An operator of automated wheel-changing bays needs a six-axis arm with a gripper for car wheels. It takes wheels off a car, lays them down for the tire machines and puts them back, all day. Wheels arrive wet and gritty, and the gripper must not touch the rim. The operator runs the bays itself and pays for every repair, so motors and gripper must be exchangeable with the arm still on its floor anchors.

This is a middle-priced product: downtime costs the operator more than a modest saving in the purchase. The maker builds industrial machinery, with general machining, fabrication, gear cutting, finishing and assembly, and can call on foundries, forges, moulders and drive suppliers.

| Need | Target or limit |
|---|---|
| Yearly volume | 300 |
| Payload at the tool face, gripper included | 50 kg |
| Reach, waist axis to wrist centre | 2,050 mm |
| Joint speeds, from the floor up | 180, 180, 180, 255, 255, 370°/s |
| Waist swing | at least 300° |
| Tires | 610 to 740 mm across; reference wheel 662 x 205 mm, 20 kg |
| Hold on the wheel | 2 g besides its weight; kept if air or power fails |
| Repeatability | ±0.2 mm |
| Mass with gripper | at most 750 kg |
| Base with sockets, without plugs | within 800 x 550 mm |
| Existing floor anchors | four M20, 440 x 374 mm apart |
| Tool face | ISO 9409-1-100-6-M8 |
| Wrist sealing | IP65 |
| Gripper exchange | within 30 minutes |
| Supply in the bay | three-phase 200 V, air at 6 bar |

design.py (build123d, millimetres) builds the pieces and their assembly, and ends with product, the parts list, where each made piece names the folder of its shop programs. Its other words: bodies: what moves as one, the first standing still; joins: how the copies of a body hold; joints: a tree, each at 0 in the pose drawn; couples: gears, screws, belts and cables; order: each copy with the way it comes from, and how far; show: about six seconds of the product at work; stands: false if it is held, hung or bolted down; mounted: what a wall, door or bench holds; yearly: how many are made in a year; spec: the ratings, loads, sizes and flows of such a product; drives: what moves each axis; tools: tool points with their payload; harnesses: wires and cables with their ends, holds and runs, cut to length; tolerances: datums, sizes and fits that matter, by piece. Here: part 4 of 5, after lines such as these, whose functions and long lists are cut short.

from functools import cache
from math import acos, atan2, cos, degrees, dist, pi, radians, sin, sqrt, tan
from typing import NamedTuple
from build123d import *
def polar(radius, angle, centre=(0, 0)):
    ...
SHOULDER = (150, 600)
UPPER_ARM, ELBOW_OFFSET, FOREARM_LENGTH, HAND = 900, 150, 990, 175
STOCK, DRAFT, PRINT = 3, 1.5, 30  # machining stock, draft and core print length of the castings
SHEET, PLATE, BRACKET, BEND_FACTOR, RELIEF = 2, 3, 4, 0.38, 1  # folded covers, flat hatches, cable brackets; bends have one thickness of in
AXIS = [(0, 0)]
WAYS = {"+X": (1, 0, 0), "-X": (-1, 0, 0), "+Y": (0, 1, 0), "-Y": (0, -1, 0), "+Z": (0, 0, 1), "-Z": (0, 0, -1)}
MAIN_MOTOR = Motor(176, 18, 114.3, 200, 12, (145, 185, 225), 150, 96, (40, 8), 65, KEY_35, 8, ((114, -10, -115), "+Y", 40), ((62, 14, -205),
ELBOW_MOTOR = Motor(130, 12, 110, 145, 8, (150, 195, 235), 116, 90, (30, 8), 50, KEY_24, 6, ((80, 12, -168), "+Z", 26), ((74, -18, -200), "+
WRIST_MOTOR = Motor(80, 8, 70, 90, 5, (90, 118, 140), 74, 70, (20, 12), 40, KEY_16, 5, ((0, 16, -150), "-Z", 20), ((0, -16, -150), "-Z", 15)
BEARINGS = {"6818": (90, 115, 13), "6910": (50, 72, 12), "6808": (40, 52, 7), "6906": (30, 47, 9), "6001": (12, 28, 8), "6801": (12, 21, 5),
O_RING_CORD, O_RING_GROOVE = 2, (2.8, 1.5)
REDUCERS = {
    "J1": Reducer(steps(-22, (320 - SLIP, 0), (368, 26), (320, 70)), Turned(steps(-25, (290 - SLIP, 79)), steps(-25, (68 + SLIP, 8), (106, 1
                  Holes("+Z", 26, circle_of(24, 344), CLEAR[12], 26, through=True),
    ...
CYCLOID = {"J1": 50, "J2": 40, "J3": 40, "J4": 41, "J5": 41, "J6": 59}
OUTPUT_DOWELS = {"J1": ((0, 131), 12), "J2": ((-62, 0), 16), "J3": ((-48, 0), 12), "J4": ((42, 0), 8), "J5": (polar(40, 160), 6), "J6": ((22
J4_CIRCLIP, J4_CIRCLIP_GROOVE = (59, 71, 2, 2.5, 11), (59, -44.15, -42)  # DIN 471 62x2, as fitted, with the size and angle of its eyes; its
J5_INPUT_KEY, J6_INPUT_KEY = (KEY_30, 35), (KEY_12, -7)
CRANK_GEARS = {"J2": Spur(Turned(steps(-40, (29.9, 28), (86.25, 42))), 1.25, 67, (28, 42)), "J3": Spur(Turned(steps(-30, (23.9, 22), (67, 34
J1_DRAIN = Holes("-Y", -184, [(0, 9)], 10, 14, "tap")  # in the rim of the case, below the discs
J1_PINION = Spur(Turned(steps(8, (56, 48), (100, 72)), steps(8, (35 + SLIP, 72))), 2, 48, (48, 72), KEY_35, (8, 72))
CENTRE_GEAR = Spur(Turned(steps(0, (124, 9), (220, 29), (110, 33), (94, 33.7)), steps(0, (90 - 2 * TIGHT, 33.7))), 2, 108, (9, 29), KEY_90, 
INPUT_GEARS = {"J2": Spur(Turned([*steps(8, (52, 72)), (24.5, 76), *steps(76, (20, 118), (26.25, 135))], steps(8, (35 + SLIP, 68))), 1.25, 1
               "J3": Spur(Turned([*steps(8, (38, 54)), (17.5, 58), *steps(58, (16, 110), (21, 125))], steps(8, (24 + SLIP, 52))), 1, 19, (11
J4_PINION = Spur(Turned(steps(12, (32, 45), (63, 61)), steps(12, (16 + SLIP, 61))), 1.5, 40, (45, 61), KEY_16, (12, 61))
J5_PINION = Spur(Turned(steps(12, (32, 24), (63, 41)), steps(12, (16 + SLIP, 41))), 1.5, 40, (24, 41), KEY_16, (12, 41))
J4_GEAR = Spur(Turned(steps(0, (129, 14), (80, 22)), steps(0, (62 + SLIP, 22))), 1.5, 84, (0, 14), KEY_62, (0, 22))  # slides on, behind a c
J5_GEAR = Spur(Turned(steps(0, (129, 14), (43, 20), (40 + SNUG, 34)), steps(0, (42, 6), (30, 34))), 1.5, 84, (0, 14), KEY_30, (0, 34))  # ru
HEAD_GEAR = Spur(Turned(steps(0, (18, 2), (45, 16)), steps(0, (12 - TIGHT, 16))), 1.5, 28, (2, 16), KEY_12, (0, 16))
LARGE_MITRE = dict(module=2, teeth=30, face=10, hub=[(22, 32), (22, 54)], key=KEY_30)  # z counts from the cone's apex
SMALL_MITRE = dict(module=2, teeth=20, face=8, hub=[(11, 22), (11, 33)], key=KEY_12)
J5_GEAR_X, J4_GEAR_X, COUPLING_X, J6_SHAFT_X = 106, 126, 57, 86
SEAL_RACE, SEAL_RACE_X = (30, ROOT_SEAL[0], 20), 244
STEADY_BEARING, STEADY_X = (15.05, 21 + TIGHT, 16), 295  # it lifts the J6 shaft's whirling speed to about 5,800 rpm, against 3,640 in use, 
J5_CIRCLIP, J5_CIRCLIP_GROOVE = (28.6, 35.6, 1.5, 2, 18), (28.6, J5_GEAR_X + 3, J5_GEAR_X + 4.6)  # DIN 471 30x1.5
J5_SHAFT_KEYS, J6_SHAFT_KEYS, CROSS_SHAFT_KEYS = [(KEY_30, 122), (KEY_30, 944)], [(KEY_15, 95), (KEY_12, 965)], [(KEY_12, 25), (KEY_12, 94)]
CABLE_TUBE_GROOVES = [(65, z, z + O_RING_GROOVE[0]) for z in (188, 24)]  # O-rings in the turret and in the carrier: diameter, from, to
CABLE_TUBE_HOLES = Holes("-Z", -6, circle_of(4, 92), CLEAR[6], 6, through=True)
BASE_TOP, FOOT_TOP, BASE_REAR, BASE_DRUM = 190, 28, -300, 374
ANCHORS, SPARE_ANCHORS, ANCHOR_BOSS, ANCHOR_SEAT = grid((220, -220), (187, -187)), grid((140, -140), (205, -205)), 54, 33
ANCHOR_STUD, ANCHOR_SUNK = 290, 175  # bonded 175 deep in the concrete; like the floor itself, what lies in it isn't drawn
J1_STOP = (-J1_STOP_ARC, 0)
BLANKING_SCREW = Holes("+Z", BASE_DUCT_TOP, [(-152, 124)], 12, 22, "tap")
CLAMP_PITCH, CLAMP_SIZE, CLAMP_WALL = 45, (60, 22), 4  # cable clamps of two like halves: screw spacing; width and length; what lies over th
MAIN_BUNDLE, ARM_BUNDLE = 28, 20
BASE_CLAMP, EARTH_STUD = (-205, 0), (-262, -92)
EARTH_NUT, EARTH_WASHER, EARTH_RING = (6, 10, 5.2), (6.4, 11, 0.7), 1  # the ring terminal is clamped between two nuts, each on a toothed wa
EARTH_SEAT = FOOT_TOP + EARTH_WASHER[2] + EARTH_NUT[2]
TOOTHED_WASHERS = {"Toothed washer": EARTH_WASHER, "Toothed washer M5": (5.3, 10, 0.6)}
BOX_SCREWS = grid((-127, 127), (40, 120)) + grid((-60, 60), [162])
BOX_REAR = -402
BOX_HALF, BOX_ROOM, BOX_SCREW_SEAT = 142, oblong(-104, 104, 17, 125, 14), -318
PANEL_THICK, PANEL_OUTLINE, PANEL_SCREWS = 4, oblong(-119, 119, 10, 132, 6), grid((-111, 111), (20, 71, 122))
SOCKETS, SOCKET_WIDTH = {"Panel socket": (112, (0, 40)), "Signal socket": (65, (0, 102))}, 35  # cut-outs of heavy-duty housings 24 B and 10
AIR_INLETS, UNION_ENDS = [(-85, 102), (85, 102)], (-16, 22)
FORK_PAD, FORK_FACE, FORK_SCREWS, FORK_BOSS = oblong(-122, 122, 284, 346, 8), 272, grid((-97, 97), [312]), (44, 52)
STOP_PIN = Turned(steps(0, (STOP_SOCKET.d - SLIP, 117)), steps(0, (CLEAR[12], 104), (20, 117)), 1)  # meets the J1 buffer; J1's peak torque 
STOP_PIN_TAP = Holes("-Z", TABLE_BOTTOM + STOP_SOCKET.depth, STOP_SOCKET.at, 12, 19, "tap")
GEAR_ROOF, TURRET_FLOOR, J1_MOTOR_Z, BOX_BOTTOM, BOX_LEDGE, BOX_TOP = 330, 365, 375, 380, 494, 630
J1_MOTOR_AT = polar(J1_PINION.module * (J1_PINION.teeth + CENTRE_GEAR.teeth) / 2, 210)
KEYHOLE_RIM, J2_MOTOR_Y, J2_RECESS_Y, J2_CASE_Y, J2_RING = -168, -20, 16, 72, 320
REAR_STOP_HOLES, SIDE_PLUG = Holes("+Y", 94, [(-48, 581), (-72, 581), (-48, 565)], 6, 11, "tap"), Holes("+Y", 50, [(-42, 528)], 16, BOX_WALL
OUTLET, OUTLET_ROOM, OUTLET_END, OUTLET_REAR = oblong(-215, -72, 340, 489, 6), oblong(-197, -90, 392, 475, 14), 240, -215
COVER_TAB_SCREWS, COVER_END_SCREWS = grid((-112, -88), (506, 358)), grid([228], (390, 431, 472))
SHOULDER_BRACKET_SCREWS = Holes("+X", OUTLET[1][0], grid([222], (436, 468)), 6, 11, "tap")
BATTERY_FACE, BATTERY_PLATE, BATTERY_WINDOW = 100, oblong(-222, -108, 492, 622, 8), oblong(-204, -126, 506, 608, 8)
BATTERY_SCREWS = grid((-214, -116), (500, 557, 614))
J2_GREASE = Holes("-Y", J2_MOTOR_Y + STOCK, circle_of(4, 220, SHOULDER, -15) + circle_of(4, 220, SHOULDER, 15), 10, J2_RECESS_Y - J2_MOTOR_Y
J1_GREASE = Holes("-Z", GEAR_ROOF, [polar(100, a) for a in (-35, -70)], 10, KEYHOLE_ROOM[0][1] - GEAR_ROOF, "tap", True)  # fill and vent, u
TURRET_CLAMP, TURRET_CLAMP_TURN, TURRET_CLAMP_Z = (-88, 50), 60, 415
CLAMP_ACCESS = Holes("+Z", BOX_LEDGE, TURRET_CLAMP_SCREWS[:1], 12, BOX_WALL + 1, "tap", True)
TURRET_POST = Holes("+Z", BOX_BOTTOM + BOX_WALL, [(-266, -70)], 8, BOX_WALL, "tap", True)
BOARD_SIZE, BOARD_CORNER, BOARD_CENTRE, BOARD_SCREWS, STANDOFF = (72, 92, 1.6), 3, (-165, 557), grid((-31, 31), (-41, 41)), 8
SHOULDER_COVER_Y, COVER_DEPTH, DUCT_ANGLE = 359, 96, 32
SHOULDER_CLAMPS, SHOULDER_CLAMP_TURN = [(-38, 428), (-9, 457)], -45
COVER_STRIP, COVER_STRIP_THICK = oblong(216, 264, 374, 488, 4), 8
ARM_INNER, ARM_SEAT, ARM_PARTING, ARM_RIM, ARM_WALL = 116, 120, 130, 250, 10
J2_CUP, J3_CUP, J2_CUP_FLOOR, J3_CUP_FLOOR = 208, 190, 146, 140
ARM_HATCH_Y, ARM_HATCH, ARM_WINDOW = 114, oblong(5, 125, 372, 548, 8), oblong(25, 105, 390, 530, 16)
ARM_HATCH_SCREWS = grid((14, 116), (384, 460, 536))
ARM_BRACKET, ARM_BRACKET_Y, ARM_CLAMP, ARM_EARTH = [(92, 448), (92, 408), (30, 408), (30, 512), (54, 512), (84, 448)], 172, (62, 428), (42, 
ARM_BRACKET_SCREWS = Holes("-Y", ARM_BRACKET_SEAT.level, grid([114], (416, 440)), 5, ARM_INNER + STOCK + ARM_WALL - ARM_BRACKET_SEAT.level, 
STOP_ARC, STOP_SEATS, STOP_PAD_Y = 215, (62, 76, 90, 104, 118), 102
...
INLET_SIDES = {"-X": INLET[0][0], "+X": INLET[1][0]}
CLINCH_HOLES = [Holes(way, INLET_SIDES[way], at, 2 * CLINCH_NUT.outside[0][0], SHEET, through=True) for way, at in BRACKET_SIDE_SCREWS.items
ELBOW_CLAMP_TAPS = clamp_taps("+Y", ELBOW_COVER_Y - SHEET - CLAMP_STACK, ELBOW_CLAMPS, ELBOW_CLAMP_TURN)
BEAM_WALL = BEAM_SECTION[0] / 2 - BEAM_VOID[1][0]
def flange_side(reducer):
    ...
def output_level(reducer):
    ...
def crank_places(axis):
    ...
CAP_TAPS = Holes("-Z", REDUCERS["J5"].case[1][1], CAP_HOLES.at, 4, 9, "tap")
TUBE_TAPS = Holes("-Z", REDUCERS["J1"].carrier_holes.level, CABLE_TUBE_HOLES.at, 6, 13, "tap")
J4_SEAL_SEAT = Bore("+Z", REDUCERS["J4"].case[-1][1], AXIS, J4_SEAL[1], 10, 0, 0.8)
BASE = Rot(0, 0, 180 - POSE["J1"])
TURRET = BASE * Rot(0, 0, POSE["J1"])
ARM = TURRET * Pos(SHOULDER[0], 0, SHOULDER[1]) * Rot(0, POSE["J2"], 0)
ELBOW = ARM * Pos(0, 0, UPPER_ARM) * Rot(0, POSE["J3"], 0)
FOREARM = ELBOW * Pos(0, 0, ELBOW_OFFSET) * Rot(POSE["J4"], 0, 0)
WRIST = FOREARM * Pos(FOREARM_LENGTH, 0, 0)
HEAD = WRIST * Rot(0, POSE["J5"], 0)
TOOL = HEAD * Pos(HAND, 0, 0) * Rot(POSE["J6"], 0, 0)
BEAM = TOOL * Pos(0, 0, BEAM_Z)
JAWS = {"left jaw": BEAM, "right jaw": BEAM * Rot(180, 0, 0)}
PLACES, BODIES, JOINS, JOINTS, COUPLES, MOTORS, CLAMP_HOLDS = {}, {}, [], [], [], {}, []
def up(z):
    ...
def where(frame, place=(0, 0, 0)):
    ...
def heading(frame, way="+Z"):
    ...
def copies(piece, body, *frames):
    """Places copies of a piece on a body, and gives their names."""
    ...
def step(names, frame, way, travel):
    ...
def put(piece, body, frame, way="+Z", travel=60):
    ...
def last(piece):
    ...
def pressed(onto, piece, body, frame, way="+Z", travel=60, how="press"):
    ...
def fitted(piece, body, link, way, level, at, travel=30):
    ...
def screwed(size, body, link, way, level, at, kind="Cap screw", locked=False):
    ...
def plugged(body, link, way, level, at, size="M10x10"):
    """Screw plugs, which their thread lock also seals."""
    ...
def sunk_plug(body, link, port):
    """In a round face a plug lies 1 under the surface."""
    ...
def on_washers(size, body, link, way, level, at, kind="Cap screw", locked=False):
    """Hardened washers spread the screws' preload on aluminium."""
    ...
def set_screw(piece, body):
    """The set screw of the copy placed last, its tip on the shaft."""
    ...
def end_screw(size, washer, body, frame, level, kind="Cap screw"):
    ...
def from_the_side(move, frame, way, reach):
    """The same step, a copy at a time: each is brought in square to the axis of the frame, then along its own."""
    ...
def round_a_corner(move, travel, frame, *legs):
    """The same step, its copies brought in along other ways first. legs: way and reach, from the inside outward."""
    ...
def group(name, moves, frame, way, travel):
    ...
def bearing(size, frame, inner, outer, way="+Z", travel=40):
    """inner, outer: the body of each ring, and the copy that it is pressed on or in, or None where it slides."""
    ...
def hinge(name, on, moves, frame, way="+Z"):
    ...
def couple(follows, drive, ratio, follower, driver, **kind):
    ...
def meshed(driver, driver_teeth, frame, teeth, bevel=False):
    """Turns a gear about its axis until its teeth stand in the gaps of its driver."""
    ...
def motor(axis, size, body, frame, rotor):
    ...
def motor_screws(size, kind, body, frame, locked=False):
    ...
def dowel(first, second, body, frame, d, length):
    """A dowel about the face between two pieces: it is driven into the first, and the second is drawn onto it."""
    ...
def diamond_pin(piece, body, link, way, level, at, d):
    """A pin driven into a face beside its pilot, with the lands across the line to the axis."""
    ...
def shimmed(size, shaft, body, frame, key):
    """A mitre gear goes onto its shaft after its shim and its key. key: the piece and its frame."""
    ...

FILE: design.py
def reducer(axis, case_body, case, carrier_body, carrier, inside, screw, travel, locked=False):
    """The steps that seal a reducer, pin its carrier for the output piece, and bolt its case down."""
    unit = REDUCERS[axis]
    holes, sunk = unit.case_holes, O_RING_GROOVE[1] - O_RING_CORD / 2
    names = copies(f"{axis} reducer case", case_body, case) + copies(f"{axis} reducer carrier", carrier_body, carrier) + inside
    names += copies(f"{axis} reducer main bearing", case_body, *[case * up(z) for z in unit.bearings])
    seals = [put(f"O-ring {unit.o_rings[0]}", case_body, case * up(sunk * flange_side(unit)), (0, 0, -flange_side(unit))),
             put(f"O-ring {unit.o_rings[1]}", carrier_body, carrier * up(output_level(unit) - sunk))]
    # The cases of J4 and J6 cover their carriers' backs, where the anvil would stand, so these two pins are driven into the output pieces.
    pins = [] if axis in ("J4", "J6") else [diamond_pin(names[1], carrier_body, carrier, "+Z", output_level(unit), *OUTPUT_DOWELS[axis])]
    return [{"put": names}, *pins, *seals], (case, holes.way, travel), screwed(screw, case_body, case, holes.way, holes.level, holes.at, locked=locked)


def clamped(bundle, body, link, way, level, clamps, turn, screw, travel=46):
    """Cable clamps on a face: the step that lays their lower halves, and the two that close them round the harness."""
    half = bundle / 2 + CLAMP_WALL
    middles = [link * Location(Plane(point(way, level, at), point(way, 0, polar(1, turn)), WAYS[way])) * up(half) for at in clamps]
    lower, upper = (step(copies(f"Cable clamp half {bundle}", body, *[middle * Rot(flip, 0, 0) for middle in middles]), link, way, half) for flip in (0, 180))
    CLAMP_HOLDS.extend({"by": name, "at": where(middle), "along": heading(middle, "+Y")} for name, middle in zip(upper["put"], middles))
    return [lower, upper, fitted(screw, body, link, way, level + 2 * half * sum(WAYS[way]), clamp_screws(clamps, turn), travel)]


def bonded(size, body, link, way, level, at, kind="Cap screw"):
    """A cover's screws on toothed washers, which bite through its coat and so earth it."""
    washer = "Toothed washer" + " M5" * size.startswith("M5")
    return [fitted(washer, body, link, way, level, at), screwed(size, body, link, way, level + TOOTHED_WASHERS[washer][2] * sum(WAYS[way]), at, kind)]

def waist_steps():
    """The base lies on a stand that is open below: the earth stud and the screws of the J1 carrier go in from there."""
    case, carrier = BASE * up(BASE_TOP), TURRET * up(BASE_TOP)
    seat = Location(Plane(point("+Z", J1_MOTOR_Z, J1_MOTOR_AT), WAYS["-Y"], WAYS["-Z"]))
    rotor = meshed(carrier, CENTRE_GEAR.teeth, TURRET * spot("+Z", J1_MOTOR_Z, J1_MOTOR_AT), J1_PINION.teeth) * Rot(180, 0, 0)
    tube, end, foot = carrier * up(TUBE_TAPS.level), J1_PINION.face[1], BUFFER.inside[1][1]
    hinge("J1", "base", "turret", carrier * up(24))
    hinge("J1 input", "turret", "J1 input", TURRET * up(GEAR_ROOF))
    couple("J1 input", "J1", -CYCLOID["J1"], "J1 reducer input-1", "J1 reducer carrier-1", unit=True)
    couple("J1 rotor", "J1 input", CENTRE_GEAR.teeth / J1_PINION.teeth, "J1 pinion-1", "Centre gear-1")
    moves = [{"put": copies("Base", "base", BASE)}, screwed("M12x16", "base", BASE, *BLANKING_SCREW[:3]), fitted("Earth stud", "base", BASE, "-Z", 10, [EARTH_STUD], 42),
             *[fitted(piece, "base", BASE, "+Z", z + lift, [EARTH_STUD]) for z in (FOOT_TOP, EARTH_SEAT + EARTH_RING) for piece, lift in (("Toothed washer", 0), ("Earth nut", EARTH_WASHER[2]))],
             fitted("Stop buffer", "base", BASE, "+Z", BASE_TOP, [J1_STOP]), screwed("M16x55", "base", BASE, "+Z", BASE_TOP + foot, [J1_STOP])]
    unit, way_in, bolts = reducer("J1", "base", case, "turret", carrier, [], "M12x45", 60)
    upper_ring, lower_ring = (put("O-ring 65", "turret", tube * up((start + stop) / 2), travel=235 - start) for _, start, stop in CABLE_TUBE_GROOVES)
    # Gear and bearings are pressed onto the input on the bench, with its other end on the anvil; the carrier is warmed by 30 K, and the set drops in.
    geared = [put("J1 reducer input", "J1 input", carrier), pressed("J1 reducer input-1", "Centre gear", "J1 input", carrier * up(106)),
              bearing("6818", TURRET * up(GEAR_ROOF), ("J1 input", "J1 reducer input-1"), ("turret", None)),  # the turret slides over its outer ring
              bearing("6818", carrier * up(10), ("J1 input", "J1 reducer input-1"), ("turret", "J1 reducer carrier-1"), "-Z")]
    unit += [*group("centre gear", geared, carrier, "+Z", 80),
             *group("cable tube", [put("Cable tube", "turret", tube), lower_ring], tube, "-Z", 225), screwed("M6x16", "turret", tube, *CABLE_TUBE_HOLES[:3]), upper_ring,
             sunk_plug("base", case, J1_DRAIN)]
    drive = [motor("J1", "Main", "turret", TURRET * seat, rotor), put("J1 pinion", "J1 rotor", rotor), *end_screw("M8x30", "J1 pinion washer", "J1 rotor", rotor, end)]
    turret = [put("Turret", "turret", TURRET), fitted("Stop pin", "turret", TURRET, *STOP_PIN_TAP[:3], 60),
              screwed("M12x120", "turret", TURRET, "-Z", STOP_PIN_TAP.level - STOP_PIN.inside[1][1], STOP_PIN_TAP.at), plugged("turret", TURRET, *SIDE_PLUG[:3], "M16x12")]
    return [*moves, *group("waist reducer", unit, *way_in), bolts, *group("turret", turret, TURRET, "+Z", 180),
            screwed("M12x130", "turret", carrier, *REDUCERS["J1"].carrier_holes[:3]),
            fitted("Grease nipple", "turret", TURRET, "+Z", GEAR_ROOF + J1_GREASE.depth, J1_GREASE.at[:1]), plugged("turret", TURRET, "+Z", GEAR_ROOF + J1_GREASE.depth, J1_GREASE.at[1:]),
            fitted("Tie post", "turret", TURRET, *TURRET_POST[:3], 260), *group("waist motor", drive, TURRET, "+Z", 360), motor_screws("M12x35", MAIN_MOTOR, "turret", TURRET * seat),
            put("Connector box", "base", BASE, "-X"), screwed("M6x30", "base", BASE, "-X", BOX_SCREW_SEAT, BOX_SCREWS),
            *[screwed("M16x25", "turret", TURRET, way, side * FORK_FACE, FORK_SCREWS) for way, side in (("+Y", 1), ("-Y", -1))]]


def arm_joint_steps(axis, size, kind, body, link, centre, case_y, motor_y, turn, carrier, seal, screws):
    """Shoulder and elbow: the motor's input gear turns three cranks in a reducer whose carrier is bolted to the upper arm."""
    case, frame = link * spot("+Y", case_y, centre), link * spot("+Y", motor_y, centre) * Rot(0, 0, turn)
    sun, crank, cranks = INPUT_GEARS[axis], CRANK_GEARS[axis], []
    sense, output = (1, "carrier") if axis == "J2" else (-1, "case")
    for k, at in enumerate(crank_places(axis), 1):
        place = meshed(frame, sun.teeth, carrier * Pos(*at), crank.teeth)
        cranks += copies(f"{axis} reducer crank", f"{axis} crank {k}", place)
        hinge(f"{axis} crank {k}", "upper arm", f"{axis} crank {k}", place)
        couple(f"{axis} crank {k}", axis, -sense * CYCLOID[axis], cranks[-1], f"{axis} reducer {output}-1", unit=True)
    couple(f"{axis} rotor", axis, sense * (1 + CYCLOID[axis] * crank.teeth / sun.teeth), f"{axis} input gear-1", cranks[0], planet=True)
    unit, way_in, bolts = reducer(axis, body, case, "upper arm", carrier, cranks, screws[0], 90)
    drive = [motor(axis, size, body, frame, frame), put(f"{axis} input gear", f"{axis} rotor", frame),
             screwed(screws[1], f"{axis} rotor", frame, "+Z", sun.face[1], AXIS, locked=True)]
    return [pressed(seal, f"{axis} lip seal", body, frame * up(12), "-Z", 200), *group(f"{axis} reducer", unit, *way_in), bolts,
            *group(f"{axis} motor", drive, frame, "-Z", 300), motor_screws(screws[2], kind, body, frame)]


def shoulder_steps():
    carrier, stop = ARM * spot("+Y", J2_CASE_Y), [polar(STOP_ARC, 90)]
    hinge("J2", "turret", "upper arm", carrier)
    return [plugged("turret", TURRET, "-Y", J2_GREASE.level, J2_GREASE.at[:-1]),
            fitted("Grease nipple", "turret", TURRET, "-Y", J2_GREASE.level, J2_GREASE.at[-1:]),
            *arm_joint_steps("J2", "Main", MAIN_MOTOR, "turret", TURRET, SHOULDER, J2_CASE_Y, J2_MOTOR_Y, 90, carrier, "Turret-1", ("M12x45", "M8x90", "M12x35")),
            *group("upper arm", [put("Upper arm", "upper arm", ARM), fitted("Stop buffer", "upper arm", ARM, "-Y", STOP_PAD_Y, stop),
                                 screwed("M16x55", "upper arm", ARM, "-Y", STOP_PAD_Y - BUFFER.inside[1][1], stop),
                                 *[plugged("upper arm", ARM, *plug[:3]) for plug in ARM_PLUGS]], ARM, "+Y", 60),
            screwed("M16x50", "upper arm", ARM, "+Y", J2_CUP_FLOOR, J2_BOLTS)]


def elbow_steps():
    carrier = ARM * spot("+Y", J3_CASE_Y, (0, UPPER_ARM))
    hinge("J3", "upper arm", "elbow", carrier)
    moves = [put("Elbow housing", "elbow", ELBOW), plugged("elbow", ELBOW, "-Y", J3_MOTOR_Y + STOCK, J3_GREASE.at[1:]),
             fitted("Grease nipple", "elbow", ELBOW, "-Y", J3_MOTOR_Y + STOCK, J3_GREASE.at[:1]),
             plugged("elbow", ELBOW, *J4_GREASE[:2], J4_GREASE.at[:1]), fitted("Grease nipple", "elbow", ELBOW, *J4_GREASE[:2], J4_GREASE.at[1:]),
             *arm_joint_steps("J3", "Elbow", ELBOW_MOTOR, "elbow", ELBOW, (0, 0), J3_CASE_Y, J3_MOTOR_Y, 180, carrier, "Elbow housing-1", ("M10x40", "M6x90", "M8x30"))]
    moves.append(fitted("Tie post", "elbow", ELBOW, *ELBOW_POST[:3], 250))
    for holes in ELBOW_BUFFERS:
        middle = [sum(v) / 2 for v in zip(*holes.at)]
        moves += [put("Elbow buffer", "elbow", ELBOW * spot(holes.way, holes.level, middle), "+Z", 140), screwed("M6x14", "elbow", ELBOW, holes.way, holes.level - 6, holes.at)]
    return [*group("elbow", moves, ELBOW, "-Y", 80), screwed("M12x40", "upper arm", ARM, "+Y", J3_CUP_FLOOR, J3_BOLTS)]


def wrist_steps(axis):
    """The wrist with its two long shafts, built on the bench."""
    large, small, spur = LARGE_MITRE["teeth"], SMALL_MITRE["teeth"], HEAD_GEAR.teeth
    apex = axis * up(FOREARM_LENGTH) * Rot(180, 0, 0)
    j5_wheel, cross = meshed(apex, large, WRIST * spot("-Y", 0), large, True), meshed(apex, small, WRIST * spot("+Y", 0), small, True)
    idler = meshed(cross, spur, HEAD * spot("+Y", 0, (GEAR_STEP, 0)), spur)
    head_shaft = meshed(idler, spur, HEAD * spot("+Y", 0, HEAD_SHAFTS[1]), spur)
    j6_wheel = meshed(head_shaft, small, HEAD * spot("+X", HEAD_SHAFTS[1][0]), small, True)
    j5_case, j6_case, sleeve = HEAD * spot("+Y", CHEEK_RIGHT), HEAD * spot("+X", HEAD_FACE), WRIST * spot("+X", 0)
    j5_carrier, flange = WRIST * spot("+Y", CHEEK_RIGHT), TOOL * spot("+X", 0)
    hinge("J5", "forearm", "wrist head", j5_case)
    hinge("J6", "wrist head", "tool", j6_case * up(20))
    for name, on, frame in (("J5 shaft", "forearm", sleeve * up(-60)), ("J5 input", "forearm", j5_wheel * up(78)), ("J6 input", "wrist head", j6_case * up(5)),
                            ("cross shaft", "wrist head", cross * up(60)), ("idler", "wrist head", idler * up(95)), ("head shaft", "wrist head", head_shaft * up(60))):
        hinge(name, on, name, frame)
    couple("J5 input", "J5", CYCLOID["J5"], "J5 reducer input-1", "J5 reducer case-1", unit=True)
    couple("J5 shaft", "J5 input", 1, "Large mitre gear-2", "Large mitre gear-1")
    couple("J5 rotor", "J5 shaft", -J5_GEAR.teeth / J5_PINION.teeth, "J5 pinion-1", "J5 gear-1")
    couple("J6 input", "J6", -CYCLOID["J6"], "J6 reducer input-1", "J6 reducer carrier-1", unit=True)
    couple("head shaft", "J6 input", -1, "Small mitre gear-2", "Small mitre gear-3")
    couple("idler", "head shaft", -1, "Idler gear-1", "Head gear-2")
    couple("cross shaft", "idler", -1, "Head gear-1", "Idler gear-1")
    couple("J6 rotor", "cross shaft", 1, "Small mitre gear-4", "Small mitre gear-1")
    # The inner ring of the 6910 floats on the cartridge: the reducer's bearing alone locates the head.
    neck = [put("Wrist neck", "forearm", WRIST), bearing("6910", WRIST * spot("+Y", 34), ("wrist head", None), ("forearm", "Wrist neck-1")),
            pressed("Wrist neck-1", "J5 lip seal", "forearm", WRIST * spot("-Y", BARREL_LEFT - 0.5), "-Z"),
            *[sunk_plug("forearm", WRIST, port) for port in NECK_GREASE]]
    moves = [put("Wrist head", "wrist head", HEAD), sunk_plug("wrist head", HEAD, HEAD_GREASE), *group("wrist neck", neck, WRIST, "-X", 180)]
    inside = copies("J5 reducer input", "J5 input", j5_wheel * Rot(180, 0, 0) * up(CHEEK_RIGHT))
    unit, way_in, bolts = reducer("J5", "wrist head", j5_case, "forearm", j5_carrier, inside, "M5x20", 90)
    unit += [*shimmed("Large", inside[0], "J5 input", j5_wheel, ("Key 8x5", PLACES["J5 reducer input"][0] * up(J5_INPUT_KEY[1]))), set_screw("Large mitre gear", "J5 input")]
    cap = HEAD * spot("-Y", CHEEK_RIGHT + CAP_TAPS.level)
    moves += [*group("J5 reducer", unit, *way_in), bolts, screwed("M6x70", "forearm", j5_carrier, *REDUCERS["J5"].carrier_holes[:3]),
              *group("wrist cap", [put("Wrist cap", "wrist head", cap), put(f"O-ring {CAP_O_RING}", "wrist head", cap * up(O_RING_GROOVE[1] / 2), "-Z")], cap, "+Z", 60),
              screwed("M4x12", "wrist head", cap, *CAP_HOLES[:3])]
    for body, frame, at in zip(("cross shaft", "head shaft"), (cross, head_shaft), HEAD_SHAFTS):
        seat = HEAD * spot("+Y", 0, at)
        cartridge, shaft = put("Bearing cartridge", "wrist head", seat), put("Cross shaft", body, frame, "+Z", 100)
        unit = [cartridge, *[bearing("6001", frame * up(z), (body, last("Cross shaft")), ("wrist head", last("Bearing cartridge")), way) for z, way in ((34, "-Z"), (78, "+Z"))], shaft,
                pressed(last("Cross shaft"), "Key 4x4", body, frame * up(CROSS_SHAFT_KEYS[1][1]), "+X", 30),
                *shimmed("Small", last("Cross shaft"), body, frame, ("Key 4x4", frame * up(CROSS_SHAFT_KEYS[0][1]))), set_screw("Small mitre gear", body), pressed(last("Cross shaft"), "Head gear", body, frame * up(86))]
        moves += [*group(body, unit, seat, "+Z", 110), screwed("M4x16", "wrist head", seat, *CARTRIDGE_HOLES[:3])]
    moves += [pressed("Wrist head-1", "Idler pin", "wrist head", idler),
              *group("idler", [put("Idler gear", "idler", idler * up(88)),
                               *[bearing("6900", idler * up(z), ("wrist head", "Idler pin-1"), ("idler", "Idler gear-1"), way) for z, way in ((88, "-Z"), (96, "+Z"))]], idler, "+Z", 40),
              *end_screw("M4x8", "Shaft end washer", "wrist head", idler, IDLER_THREAD.level, "Button screw"),
              put("Oval gasket", "wrist head", HEAD, "+Y"), put("Oval cover", "wrist head", HEAD, "+Y"),
              screwed("M4x12", "wrist head", HEAD, "+Y", CHEEK_LEFT + GASKET + OVAL_COVER, OVAL_SCREWS)]
    inside = copies("J6 reducer input", "J6 input", j6_wheel * up(HEAD_FACE - HEAD_SHAFTS[1][0]))
    unit, way_in, bolts = reducer("J6", "wrist head", j6_case, "tool", flange * up(HEAD_FACE - HAND), inside, "M5x20", 60)
    unit += [*shimmed("Small", inside[0], "J6 input", j6_wheel, ("Key 4x4", PLACES["J6 reducer input"][0] * up(J6_INPUT_KEY[1]))), set_screw("Small mitre gear", "J6 input")]
    pinned = [put("Tool flange", "tool", flange), diamond_pin("Tool flange-1", "tool", flange, "-Z", HEAD_FACE - HAND + output_level(REDUCERS["J6"]), *OUTPUT_DOWELS["J6"])]
    moves += [*group("J6 reducer", unit, *way_in), bolts, *group("tool flange", pinned, flange, "+Z", 60), screwed("M8x20", "tool", flange, *FLANGE_WORK[0][:3]),
              plugged("tool", flange, "+Z", J6_DRAIN.level + 1, AXIS)]
    on_shaft, in_sleeve = ("J5 shaft", "J5 shaft-1"), ("forearm", "Bearing sleeve-1")
    sealed = [put("Bearing sleeve", "forearm", sleeve), pressed("Bearing sleeve-1", "Sleeve lip seal", "forearm", sleeve * up(-73)),
              put(f"O-ring {SLEEVE_GROOVE[0]}", "forearm", sleeve * up(sum(SLEEVE_GROOVE[1:]) / 2), travel=120)]
    shafts = [put("J5 shaft", "J5 shaft", axis), pressed("J5 shaft-1", "Seal race", "J5 shaft", axis * up(SEAL_RACE_X), "-Z", 180),
              pressed("J5 shaft-1", "Steady bearing", "J5 shaft", axis * up(STEADY_X), "-Z", 220),
              bearing("6906", sleeve * up(-171), on_shaft, in_sleeve, "+Z", 150), *group("sleeve", sealed, sleeve, "+Z", 150), bearing("6906", sleeve * up(-64), on_shaft, in_sleeve),
              *shimmed("Large", "J5 shaft-1", "J5 shaft", apex, ("Key 8x5", axis * up(J5_SHAFT_KEYS[1][1]))), set_screw("Large mitre gear", "J5 shaft"),
              put("J6 shaft", "J6 rotor", axis, "-Z", 900), *[bearing("6801", axis * up(z), ("J6 rotor", "J6 shaft-1"), on_shaft) for z in (946, 951)],
              *shimmed("Small", "J6 shaft-1", "J6 rotor", apex, ("Key 4x4", axis * up(J6_SHAFT_KEYS[1][1]))),
              pressed("J5 shaft-1", "Key 8x5", "J5 shaft", axis * up(J5_SHAFT_KEYS[0][1]), "+X"), pressed("J6 shaft-1", "Key 5x5", "J6 rotor", axis * up(J6_SHAFT_KEYS[0][1]), "+X"),
              *end_screw("M4x8", "Shaft end washer", "J6 rotor", axis, FOREARM_LENGTH - mitre_front(**SMALL_MITRE), "Button screw")]
    return moves + group("wrist shafts", shafts, sleeve, "-Z", 170)


def forearm_steps():
    """The motors aren't in yet, so the J5 gear is turned by hand, through their seats, until the shaft's key enters it."""
    axis, along = ELBOW * spot("+X", 0, J4_AXIS), FOREARM * spot("+X", 0)
    case = axis * up(ELBOW_NOSE)
    hinge("J4", "elbow", "forearm", case * up(32))
    hinge("J4 input", "elbow", "J4 input", case)
    couple("J4 input", "J4", -CYCLOID["J4"], "J4 reducer input-1", "J4 reducer carrier-1", unit=True)
    couple("J4 rotor", "J4 input", -J4_GEAR.teeth / J4_PINION.teeth, "J4 pinion-1", "J4 gear-1")
    inside = copies("J4 reducer input", "J4 input", case)
    unit, way_in, bolts = reducer("J4", "elbow", case, "forearm", along * up(ELBOW_NOSE), inside, "M5x25", 110, locked=True)  # some of these threads open into the gear room
    gear = [put("J5 gear", "J5 shaft", axis * up(J5_GEAR_X)),
            *[bearing("6808", axis * up(J4_GEAR_X + k * BEARINGS["6808"][2]), ("J5 shaft", "J5 gear-1"), ("J4 input", inside[0])) for k in (0, 1)]]
    mouth = case * up(J4_SEAL_SEAT.level)
    unit += [pressed("J4 reducer case-1", "J4 lip seal", "elbow", mouth * Rot(180, 0, 0), "-Z"), put("J4 gear", "J4 input", axis * up(J4_GEAR_X), "-Z"),
             pressed(inside[0], "J4 gear circlip", "J4 input", axis * up(J4_GEAR_X - J4_CIRCLIP[2]), "-Z", how="snap"), *group("J5 gear", gear, axis, "-Z", 40)]
    adapter = [put("Forearm adapter", "forearm", along), pressed("Forearm adapter-1", "Root lip seal", "forearm", FOREARM * spot("-X", ADAPTER_WORK[0].level), "-Z"),
               diamond_pin("Forearm adapter-1", "forearm", along, "-Z", ELBOW_NOSE + output_level(REDUCERS["J4"]), *OUTPUT_DOWELS["J4"]),
               diamond_pin("Forearm adapter-1", "forearm", FOREARM, "+X", TUBE_START, *ROOT_DOWEL), sunk_plug("forearm", along, J4_DRAIN)]
    return [*group("J4 reducer", unit, *way_in), bolts, pressed("J4 reducer carrier-1", "J4 face seal", "forearm", mouth),
            *group("adapter", adapter, along, "+Z", 60), screwed("M8x30", "forearm", along, *ADAPTER_WORK[0][:3]),
            put("Forearm", "forearm", FOREARM, "+X"), *on_washers("M6x30", "forearm", FOREARM, "+X", ROOT_FACE, ROOT_SCREWS, locked=True),
            diamond_pin("Forearm-1", "forearm", FOREARM, "+X", TUBE_END, *NECK_DOWEL),
            *group("wrist", wrist_steps(axis), FOREARM, "+X", 760),
            *[move for ring in on_washers("M8x35", "forearm", FOREARM, "-X", NECK_BACK, WRIST_SCREWS, locked=True) for move in from_the_side(ring, FOREARM, "+X", 80)],
            pressed("J5 shaft-1", "J5 gear circlip", "J5 shaft", axis * up(J5_CIRCLIP_GROOVE[1]), "-Z", 300, how="snap")]


def wrist_motor_steps():
    """One at a time, from behind, with its brake released. Their threads open into the gear room, so the screws are sealed."""
    axis, moves = ELBOW * spot("+X", 0, J4_AXIS), []

    def sealed_motor(name, frame, rotor):
        return [motor(name, "Wrist", "elbow", frame, rotor), pressed(MOTORS[name]["stator"], "Motor lip seal", "elbow", frame * up(3 - WRIST_MOTOR.seal[2]))]

    frame = axis * up(BULKHEAD - MOTOR_SPACER)
    drive = [*sealed_motor("J6", frame, frame), put("Coupling", "J6 rotor", axis * up(COUPLING_X)), set_screw("Coupling", "J6 rotor"), put("Motor spacer", "elbow", axis * up(BULKHEAD), "+Z", 80)]
    moves += [*group("J6 motor", drive, frame, "-Z", 300), motor_screws("M5x55", WRIST_MOTOR, "elbow", frame, locked=True)]
    for name, at, pinion, screw in (("J5", J5_MOTOR_AT, J5_PINION, "M5x16"), ("J4", J4_MOTOR_AT, J4_PINION, "M5x35")):
        frame, body, end = ELBOW * spot("+X", BULKHEAD, at), f"{name} rotor", pinion.face[1]
        rotor = meshed(axis, J4_GEAR.teeth, frame, pinion.teeth)
        drive = [*sealed_motor(name, frame, rotor), put(f"{name} pinion", body, rotor), *end_screw(screw, "Wrist pinion washer", body, rotor, end)]
        moves += [*group(f"{name} motor", drive, frame, "-Z", 330), motor_screws("M5x20", WRIST_MOTOR, "elbow", frame, locked=True)]
    return moves


def harness_steps():
    """The harness is laid into open clamps, which stand on the castings: every cover comes off without it."""
    panel, earth = BOX_REAR - PANEL_THICK, ARM_BRACKET_Y - EARTH_RING
    brackets = [put("Shoulder cable bracket", "turret", TURRET, "+Y"), round_a_corner(screwed("M6x12", "turret", TURRET, *foot_holes(SHOULDER_BRACKET_SCREWS)[:3]), 120, TURRET, ("+Y", 150)),
                put("Arm cable bracket", "upper arm", ARM, "-Y", 80), screwed("M5x12", "upper arm", ARM, *foot_holes(ARM_BRACKET_SCREWS)[:3], "Button screw"),
                *bonded("M6x12", "upper arm", ARM, "-Y", earth, [ARM_EARTH], "Button screw"),
                put("Elbow cable bracket", "elbow", ELBOW, "+Y"), screwed("M5x16", "elbow", ELBOW, *foot_holes(ELBOW_CABLE_BRACKET_SCREWS)[:3])]
    base = [round_a_corner(move, move["travel"], BASE, ("-X", 260)) for move in clamped(MAIN_BUNDLE, "base", BASE, "+Z", FOOT_TOP, [BASE_CLAMP], 90, "Cap screw M6x45")]
    turret = clamped(MAIN_BUNDLE, "turret", TURRET, "+Z", TURRET_CLAMP_Z, [TURRET_CLAMP], TURRET_CLAMP_TURN, "Cap screw M6x45", 260)
    turret[:2] = [round_a_corner(move, move["travel"], TURRET, ("-X", 90), ("+Z", 230)) for move in turret[:2]]
    lower, upper, screws = zip(base, turret, clamped(ARM_BUNDLE, "turret", TURRET, *SHOULDER_CLAMP_TAPS[:2], SHOULDER_CLAMPS, SHOULDER_CLAMP_TURN, "Stacking bolt"),
                               clamped(ARM_BUNDLE, "upper arm", ARM, *ARM_CLAMP_TAPS[:2], [ARM_CLAMP], 0, "Cap screw M6x35"),
                               clamped(ARM_BUNDLE, "elbow", ELBOW, *ELBOW_CLAMP_TAPS[:2], ELBOW_CLAMPS, ELBOW_CLAMP_TURN, "Stacking bolt"))
    sockets = [put("Connector panel", "base", BASE), *[fitted(name, "base", BASE, "-X", panel, [at]) for name, (_, at) in SOCKETS.items()],
               screwed("M4x8", "base", BASE, "-X", panel - 4, PANEL_TAPS.at), fitted("Bulkhead union", "base", BASE, "-X", panel, AIR_INLETS), fitted("Bulkhead nut", "base", BASE, "+X", BOX_REAR, AIR_INLETS)]
    return [*brackets, *lower, *[move for closing in zip(upper, screws) for move in closing], fitted("Screw plug M12x12, thread lock", "turret", TURRET, *CLAMP_ACCESS[:3], 180),
            *group("connector panel", sockets, BASE, "-X", 60), screwed("M5x12", "base", BASE, "-X", panel, PANEL_SCREWS)]

def cover_steps():
    board_y, bracket_top = BATTERY_FACE + PLATE - STANDOFF, BRACKET_SCREWS.level + PLATE
    plate_step, standoffs = put("Battery plate", "turret", TURRET), fitted("Standoff", "turret", TURRET, "-Y", BATTERY_FACE + PLATE, STANDOFF_PLACES)
    JOINS.extend([name, "Battery plate-1", "press"] for name in standoffs["put"])
    nuts = [pressed("Elbow cover-1", "Clinch nut", "elbow", ELBOW * frame * up(-SHEET) * Rot(180, 0, 0), travel=10) for holes in CLINCH_HOLES for frame in spots(holes)]
    return [*[pressed("Upper arm-1", f"{axis} cable guard", "upper arm", ARM * spot("+Y", ARM_RIM, (0, z)), how="glue") for axis, z in (("J2", 0), ("J3", UPPER_ARM))],
            put("Arm hatch", "upper arm", ARM, "-Y"), *bonded("M5x12", "upper arm", ARM, "-Y", ARM_HATCH_Y - PLATE, ARM_HATCH_SCREWS),
            put("Shoulder cover", "turret", TURRET, "+Y", 100), *bonded("M6x12", "turret", TURRET, "+Y", SHOULDER_COVER_Y, SHOULDER_CLAMP_TAPS.at, "Button screw"),
            screwed("M8x16", "turret", TURRET, "+Y", OUTLET_END + SHEET, COVER_TAB_SCREWS), put("Cover strip", "turret", TURRET, "-X"),
            screwed("M6x20", "turret", TURRET, "-X", OUTLET_REAR - SHEET - COVER_STRIP_THICK, COVER_END_SCREWS),
            *group("elbow bracket", [put("Elbow bracket", "elbow", ELBOW), fitted("Bulkhead union", "elbow", ELBOW, "+Z", bracket_top, AIR_OUTLETS),
                                     fitted("Tool socket", "elbow", ELBOW, "+Z", bracket_top, TOOL_SOCKET),
                                     fitted("Bulkhead nut", "elbow", ELBOW, "-Z", BRACKET_SCREWS.level, AIR_OUTLETS + TOOL_SOCKET)], ELBOW, "+Z", 150),
            screwed("M6x12", "elbow", ELBOW, "+Z", bracket_top, BRACKET_SCREWS.at, "Button screw"),
            *group("elbow cover", [put("Elbow cover", "elbow", ELBOW), *nuts], ELBOW, "+Y", 80), *bonded("M6x12", "elbow", ELBOW, "+Y", ELBOW_COVER_Y, ELBOW_CLAMP_TAPS.at, "Button screw"),
            *[screwed("M5x8", "elbow", ELBOW, way, INLET_SIDES[way] + PLATE * sum(WAYS[way]), at) for way, at in BRACKET_SIDE_SCREWS.items()],
            *group("battery plate", [plate_step, standoffs, fitted("Battery board", "turret", TURRET, "-Y", board_y, [BOARD_CENTRE]),
                                     screwed("M3x8", "turret", TURRET, "-Y", board_y - BOARD_SIZE[2], STANDOFF_PLACES)], TURRET, "+Y", 60),
            screwed("M5x12", "turret", TURRET, "+Y", BATTERY_FACE + PLATE, BATTERY_SCREWS),
            put("Motor lid", "turret", TURRET),
            round_a_corner(screwed("M5x16", "turret", TURRET, *floor_of(LID_SEATS)), 100, TURRET, ("-X", 400)),
            put("Motor cup", "elbow", ELBOW, "-Y", 140), screwed("M5x16", "elbow", ELBOW, *floor_of(CUP_SEATS)), screwed("M5x8", "elbow", ELBOW, *CUP_VENT[:3]),
            put("Elbow hatch", "elbow", ELBOW, "-Y"), screwed("M5x12", "elbow", ELBOW, "-Y", ELBOW_RIGHT - PLATE, ELBOW_HATCH_SCREWS),
            put("Rear cover", "elbow", ELBOW, "-X"), screwed("M5x16", "elbow", ELBOW, *floor_of(REAR_SEATS)),
            *[fitted("Tie post", "elbow", ELBOW, "+Z", holes.level, holes.at[1:2]) for holes in ROOF_HOLES]]


def anchor_steps():
    """On site, the finished arm is lowered onto the studs in the floor."""
    top = ANCHOR_STUD - ANCHOR_SUNK
    studs = copies("Anchor stud", "base", *[BASE * spot("+Z", top, at) for at in ANCHORS])
    rings = [fitted("Anchor washer", "base", BASE, "+Z", ANCHOR_SEAT, ANCHORS, 100), fitted("Anchor nut", "base", BASE, "+Z", ANCHOR_SEAT + 3, ANCHORS, 100)]
    return [step(studs, BASE, "-Z", top + 5), *[move for ring in rings for move in from_the_side(ring, BASE, "+Z", 400)]]


def clamp_steps():
    flange, outside = TOOL * spot("+X", 0), BEAM_HALF + CLAMP_THICK
    slide = [put("Middle plate", "tool", BEAM), fitted("Stud M8x40, thread lock", "tool", BEAM, "+Y", 20, RODS, 50),
             fitted("Stud M12x50, thread lock", "tool", BEAM, "+Y", 25, [CYLINDER_AT], 50)]
    jaws, pinion = [], BEAM * spot("+X", BEAM_FRONT + RACK_PLAY / 2)
    hinge("jaw pinion", "tool", "jaw pinion", pinion * up(10))
    couple("jaw pinion", "left jaw", -degrees(1 / RACK_LINE), "Jaw pinion-1", "Jaw rack-1")
    couple("right jaw", "jaw pinion", -radians(RACK_LINE), "Jaw rack-2", "Jaw pinion-1")
    for (body, side), turn in zip(JAWS.items(), (0, 180)):
        cylinder = side * Pos(CYLINDER_AT[0], 0, 0) * Rot(0, turn, 0) * Pos(-CYLINDER_AT[0], 0, 0)  # turned on its four screws, so that the ports of both look down
        JOINTS.append({"name": body, "type": "slide", "on": "tool", "moves": body, "at": where(side, point("+Y", sum(CARRIAGE_SPAN) / 2, CYLINDER_AT)), "axis": heading(side, "+Y"),
                       "range": JAW_TRAVEL, "after": {"wheel": 200}})
        carriage = [put("Carriage", body, side), fitted("Guide bush", body, side, "+Y", CARRIAGE_SPAN[1] - 25, RODS), fitted("Guide bush", body, side, "-Y", CARRIAGE_SPAN[0] + 25, RODS),
                    step(copies("Cylinder barrel", body, cylinder) + copies("Cylinder piston", "tool", side), side, "+Y", 200),
                    screwed("M6x35", body, side, "+Y", CARRIAGE_SPAN[1] + CYLINDER_CAP[1], CYLINDER_SCREWS), put("Jaw rack", body, side, "-X"), screwed("M4x20", body, side, *RACK_HOLES[:3], locked=True)]
        JOINS.extend([bush, last("Carriage"), "press"] for bush in carriage[1]["put"] + carriage[2]["put"])
        if turn:
            carriage.append(pressed(last("Carriage"), "Sensor magnet", body, side * spots(MAGNET_POCKET)[0] * up(-MAGNET_POCKET.depth), how="glue"))
        slide += [*group(f"{body} carriage", carriage, side, "+Y", 150), fitted("Guide rod", "tool", side, "+Y", 0, RODS, 300)]
        jaw = [put("Jaw arm", body, side), pressed(last("Jaw arm"), "Jaw paddle", body, side, "+X", how="weld")]  # TIG, from both sides
        jaws += [*group(body, jaw, side, "+X", 60), screwed("M8x30", body, side, *JAW_HOLES[:3], "Button screw")]
    bars = copies("Nut bar", "tool", *[TOOL * spot("-X", CLAMP_THICK, (0, z)) * Rot(0, 0, 90) for z in BEAM_ROWS])
    nuts = copies("Slot nut", "tool", *[BEAM * spot("-Z", BEAM_UNDERSIDE, at) for at in SENSOR_SCREWS])
    slide += [dowel("Middle plate-1", "Clamp beam-1", "tool", BEAM * spot("-X", (BEAM_FRONT + PINION_SEAT.level) / 2), *PINION_PIN),
              *group("jaw pinion", [put("Jaw pinion", "jaw pinion", pinion), pressed("Jaw pinion-1", "Pinion bush", "jaw pinion", pinion * up(1))], pinion, "-Z", 60),
              put("Clamp beam", "tool", BEAM, "-X"), fitted("Cap screw M5x25", "tool", BEAM, "-X", BEAM_FRONT - BEAM_WALL, MIDDLE_TAPS.at, 70), step(bars + nuts, BEAM, "-Y", 2 * BEAM_HALF)]
    for side in JAWS.values():
        slide += [put("End plate", "tool", side, "+Y"), screwed("M8x25", "tool", side, "+Y", outside, RODS, "Button screw"), *on_washers("M6x25", "tool", side, "+Y", outside, END_SCREWS, "Button screw")]
    slide += [*jaws, put("Jaw sensor", "tool", BEAM, "-Z"), screwed("M6x12", "tool", BEAM, "-Z", BEAM_UNDERSIDE - JAW_SENSOR[2], SENSOR_SCREWS),
              put("Lock valve", "tool", BEAM, "-Z"), screwed("M5x40", "tool", BEAM, "-Z", BEAM_UNDERSIDE - VALVE_HEIGHT, VALVE_TAPS.at), fitted("Pressure switch", "tool", BEAM, *GAUGE_PORT[:3], 100)]
    mount = [put("Clamp plate", "tool", TOOL), pressed("Clamp plate-1", "Centring ring", "tool", flange, "-Z"), pressed("Clamp plate-1", "Dowel", "tool", TOOL * spot("+X", -8, TOOL_DOWEL[0]), "-Z"),
             *[pressed("Clamp plate-1", "Dowel 6x20", "tool", TOOL * frame) for frame in spots(BEAM_DOWELS)], fitted("Tie post", "tool", TOOL, *PLATE_POSTS[:3])]
    wheel = BEAM * spot("+X", TIRE_X)
    JOINTS.append({"name": "wheel", "type": "slide", "on": "tool", "moves": "wheel", "at": where(wheel), "axis": heading(wheel), "range": [0, 200], "comes_out": True,
                   "after": {"left jaw": JAW_TRAVEL[1]}, "holds_by": ["Jaw paddle-1", "Tire-1"]})
    return [*group("clamp plate", mount, TOOL, "+X", 40), screwed("M8x25", "tool", TOOL, "+X", CLAMP_THICK, TOOL_SCREWS, "Countersunk screw"),
            *group("clamp slide", slide, TOOL, "+X", 60),
            *[round_a_corner(move, 22, TOOL, ("+Z", 100)) for move in on_washers("M6x20", "tool", TOOL, *CLAMP_PLATE_HOLES[:3])],
            step(copies("Tire", "wheel", wheel) + copies("Wheel rim", "wheel", wheel), TOOL, "+X", 200)]


# Motor flanges, cartridges and the heads of the carrier screws are set in liquid gasket, and the gear rooms are filled with grease; neither is drawn
# The screws of reducers, flanges and stops are of class 12.9, tightened to their full torque.
ORDER = [*waist_steps(), *shoulder_steps(), *elbow_steps(), *forearm_steps(), *wrist_motor_steps(), *harness_steps(), *cover_steps(), *anchor_steps(), *clamp_steps()]


# ================================================================ wiring
# The drivers, the brake relays, the contactor and the stop button are in the controller's cabinet, which is left out.
# The controller sets J2's brake at each halt stretched out level. Its safety-rated limit on J1 begins 75 degrees before each end of the swing: from there J1 goes no faster than its brake can still stop it.
# Rails:
#   motor phases, 200 V, from six servo drivers through socket CN1, at about 0.72 N m/A (the wrist 0.6): J1 30 A rms (99 peak), J2 40 A (99), J3 17 A (50), J4 to J6 5.5 A (16)
#   earth, from the two leading frame contacts of CN1 to a stud in the base and to a screw in the upper arm, and a wire to each motor
#   brakes, 24 V, from six relay outputs through CN1: J1 to J3 1 A, J4 to J6 0.4 A; the stop button drops the contactor and all six
#   encoders, 5 V, 0.15 A each, and a serial pair to each driver, through socket CN2 in screened cables
#   encoder backup, 3.6 V, 0.2 mA, from the battery board in the turret
#   clamp sensors, 24 V, 0.1 A, fused at 0.5 A in the cabinet, through CN2 and the tool socket on the elbow; jaw position to an analogue input, grip pressure to a digital one
#   air, 6 bar, two lines from a 5/2 valve in the cabinet, with two coils so that it stays put without power, through the base and the elbow to the lock valve on the clamp
MOTOR_FEEDS = {"J1": (MAIN_MOTOR, "M40 6", "10 mm2 PTFE", 30, 1), "J2": (MAIN_MOTOR, "M40 6", "16 mm2 PTFE", 40, 1), "J3": (ELBOW_MOTOR, "M23 6", "4 mm2 PTFE", 17, 1),
               **dict.fromkeys(("J4", "J5", "J6"), (WRIST_MOTOR, "M17 6", "AWG18 PTFE", 5.5, 0.4))}  # plug, wire, phase and brake current; J2's plugs are sealed to IP65, the power plug with a gland on its sleeve
TOOL_PINS = {"sensors 24V": ("1", "brown", 0.1), "jaw position": ("2", "white", 0.01), "sensors 0V": ("3", "blue", 0.1), "grip pressure": ("4", "black", 0.01)}  # M12, A-coded
MOTOR_PINS = {"U": "red", "V": "white", "PE": "green-yellow", "brake+": "yellow", "brake-": "blue", "W": "black"}  # the 5 + PE servo insert: 1, 2, the leading earth contact, 4, 5, 6


def end(on, by, frame, place, way, **more):
    return {"on": on, "by": by, "at": where(frame, place), "out": heading(frame, way), **more}


def on_post(number, link, beside, way):
    """A cable tie round a post and the bundle beside it."""
    middle = seen_from(link, (PLACES["Tie post"][number - 1] * up(19)).position)
    return {"tie": f"Tie post-{number}", "at": where(link, middle + Vector(beside)), "along": heading(link, way)}


def through(link, *places):
    return [where(link, place) for place in places]


def tied(*run):
    """A run that lies still in a closed room."""
    return {"via": list(run), "cover": "ties"}


def sleeved(*run):
    """Motor wires have a second insulation where a finger could reach them; across the joints they lie loose and greased in it."""
    return {"via": list(run), "cover": "sleeve"}


def arm_harness():
    ends = {f"CN{k}": end(f"{name}-1", f"heavy-duty {pins}", BASE, (BOX_REAR + 1, *at), "+X", row=heading(BASE, "+Y"), amps=amps)
            for k, ((name, (_, at)), pins, amps) in enumerate(zip(SOCKETS.items(), (38, 28), (40, 10)), 1)}
    ends["battery"] = {"board": "Battery board-1", "ref": "J1"}
    ends["earth"] = end("Earth stud-1", "ring M6", BASE, (*EARTH_STUD, EARTH_SEAT), "-X", row=heading(BASE))
    ends["arm earth"] = end("Arm cable bracket-1", "ring M6", ARM, point("-Y", ARM_BRACKET_Y, ARM_EARTH), "-Z", row=heading(ARM, "-Y"))
    wires, cables = [["PE", "CN1.37", "earth.1", "16 mm2 PTFE green-yellow flex 600 V", 0], ["PE", "CN1.38", "arm earth.1", "4 mm2 PTFE green-yellow flex 600 V", 0]], []
    for k, (axis, (kind, plug, size, amps, brake)) in enumerate(MOTOR_FEEDS.items()):
        unit, power, encoder = MOTORS[axis], f"{axis} power", f"{axis} encoder"
        carrier = next((part for part, length in zip(("stator", "brake"), kind.lengths) if -kind.power[0][2] < length), "encoder")
        ends[power] = end(unit[carrier], plug, unit["frame"], *kind.power[:2], keyed=f"insert position {k + 1}")
        ends[encoder] = end(unit["encoder"], "M12 8", unit["frame"], *kind.signal[:2], keyed=f"ring marked {axis}")
        for pin, (net, colour) in enumerate(MOTOR_PINS.items(), 1):
            wire, current = ("AWG20 PTFE", brake) if "brake" in net else (size, amps * (net != "PE"))
            wires.append([f"{axis} {net}", f"CN1.{6 * k + pin}", f"{power}.{pin}", f"{wire} {colour} flex 600 V", current])
        wires += [[net, f"battery.{2 * k + pin}", f"{encoder}.{4 + pin}", f"AWG26 {colour} flex", 0.001] for pin, (net, colour) in enumerate((("VBACKUP", "orange"), ("GND", "brown")), 1)]
        signals = (("5V", "red", 0.15), ("0V", "black", 0.15), ("data+", "blue", 0.02), ("data-", "white", 0.02))
        cables.append({"kind": "4x0.14 screened twisted pair robot cable", "d": 4.4, "from": "CN2", "to": encoder,
                       "cores": [[f"{axis} {net}", str(4 * k + pin), str(pin), colour, current] for pin, (net, colour, current) in enumerate(signals, 1)]})
    ends["tool"] = end("Tool socket-1", "solder", PLACES["Tool socket"][0], (0, 0, TOOL_SOCKET_ENDS[0]), "-Z")
    cables.append({"kind": "4x0.14 screened twisted pair robot cable", "d": 4.4, "from": "CN2", "to": "tool",
                   "cores": [[net, str(4 * len(MOTOR_FEEDS) + int(pin)), pin, colour, current] for net, (pin, colour, current) in TOOL_PINS.items()]})
    for k in (1, 2):
        for name, number in ((f"air in {k}", k), (f"air out {k}", k + 2)):
            ends[name] = end(f"Bulkhead union-{number}", "fitting", PLACES["Bulkhead union"][number - 1], (0, 0, UNION_ENDS[0]), "-Z")
        cables.append({"kind": "PU hose 6x4", "d": 6, "from": f"air in {k}", "to": f"air out {k}"})
    holds = {**dict(zip(("base", "turret", "shoulder low", "shoulder high", "arm", "elbow low", "elbow high"), CLAMP_HOLDS)),
             "rear": on_post(1, TURRET, (15, 0, 0), "-Y"), "motor room": on_post(2, ELBOW, (0, 0, -15), "-X"),
             "window": {"at": where(TURRET, (-15, -122, 430)), "along": heading(TURRET, "+X")}}
    runs = [
        ["CN1", 150, "earth"], ["CN1", 183, "base"], ["CN2", 195, "base"],
        *[[f"air in {k}", 255, *through(BASE, (-320, side * 88, 108), (-262, side * 45, 72)), "base"] for k, side in ((1, -1), (2, 1))],
        sleeved("base", 625, *through(BASE, (-110, 0, 50), (-32, 0, 82), (0, 0, 160), (0, 0, 340)), *through(TURRET, (-20, 12, 408)), "turret"),
        tied("turret", 190, *through(TURRET, (-140, 62, 455), (-150, 45, 510)), "battery"),
        sleeved("turret", 260, *through(TURRET, (-160, 58, 425), (-232, 15, 415)), "rear"),
        tied("rear", 190, *through(TURRET, (-258, -130, 430), (-256, -175, 480)), "J1 power"),
        ["rear", 245, *through(TURRET, (-245, -125, 450), (-240, -140, 545)), "J1 encoder"],
        sleeved("rear", 390, *through(TURRET, (-240, -160, 412), (-170, -212, 412), (-85, -195, 420), (-52, -145, 430)), "window"),
        sleeved("window", 125, *through(TURRET, (22, -128, 445), (30, -138, 478)), "J2 power"),
        ["window", 235, *through(TURRET, (30, -145, 432), (42, -195, 470), (58, -222, 525)), "J2 encoder"],
        sleeved("turret", 385, *through(TURRET, (-138, 105, 433), (-145, 200, 422), (-125, 270, 405), (-84, 318, 398)), "shoulder low"),
        sleeved("shoulder low", dist(*SHOULDER_CLAMPS), "shoulder high"),
        sleeved("shoulder high", 725, *through(TURRET, (70, 332, 532), (132, 310, 585)), *through(ARM, (0, 250, 0), (5, 200, 45), (20, 190, 120), (50, 188, 240), (62, 165, 350)), "arm"),
        ["arm", 70, "arm earth"],
        sleeved("arm", 665, *through(ARM, (62, 158, 570), (56, 162, 730), (42, 168, 820), (18, 203, 885)), *through(ELBOW, (2, 255, 3), (24, 296, 62)), "elbow low", dist(*ELBOW_CLAMPS), "elbow high"),
        ["elbow high", 200, *through(ELBOW, (80, 285, 190), (82, 228, 205)), "tool"],
        ["elbow high", 180, *through(ELBOW, (80, 285, 190), (84, 255, 230)), "air out 1"],
        ["elbow high", 200, *through(ELBOW, (105, 290, 185), (135, 257, 228)), "air out 2"],
        sleeved("elbow high", 478, *through(ELBOW, (95, 292, 200), (111, 245, 232), (111, 170, 235), (110, 100, 243), (86, 56, 262), (36, 52, 244)), "motor room"),
        tied("motor room", 425, *through(ELBOW, (-90, 35, 218), (-128, -28, 205), (-132, -36, 130), (-112, -38, 60), (-84, -75, 20)), "J3 power"),
        ["motor room", 490, *through(ELBOW, (-80, 30, 208), (-112, -25, 195), (-116, -26, 120), (-98, -24, 50), (-80, -48, 0), (-75, -110, -18)), "J3 encoder"],
        tied("motor room", 310, *through(ELBOW, (-110, 45, 228), (-175, -10, 228), (-168, -72, 212)), "J4 power"),
        ["motor room", 295, *through(ELBOW, (-110, 38, 212), (-165, -15, 200), (-155, -72, 180)), "J4 encoder"],
        tied("motor room", 400, *through(ELBOW, (-130, 50, 212), (-208, 0, 200), (-205, -60, 155), (-165, -82, 127)), "J5 power"),
        ["motor room", 355, *through(ELBOW, (-120, 40, 200), (-180, -25, 185), (-160, -52, 135), (-142, -70, 98)), "J5 encoder"],
        tied("motor room", 270, *through(ELBOW, (-130, 58, 195), (-190, 48, 178), (-195, 12, 168)), "J6 power"),
        ["motor room", 275, *through(ELBOW, (-120, 60, 180), (-180, 55, 150), (-186, 14, 136)), "J6 encoder"]]
    # It is pulled in from the base, and clamped without twist with each axis in the middle of its range.
    return {"name": "Arm", "after": "Elbow cable bracket-1", "ends": ends, "holds": holds, "runs": runs, "wires": wires, "cables": cables}
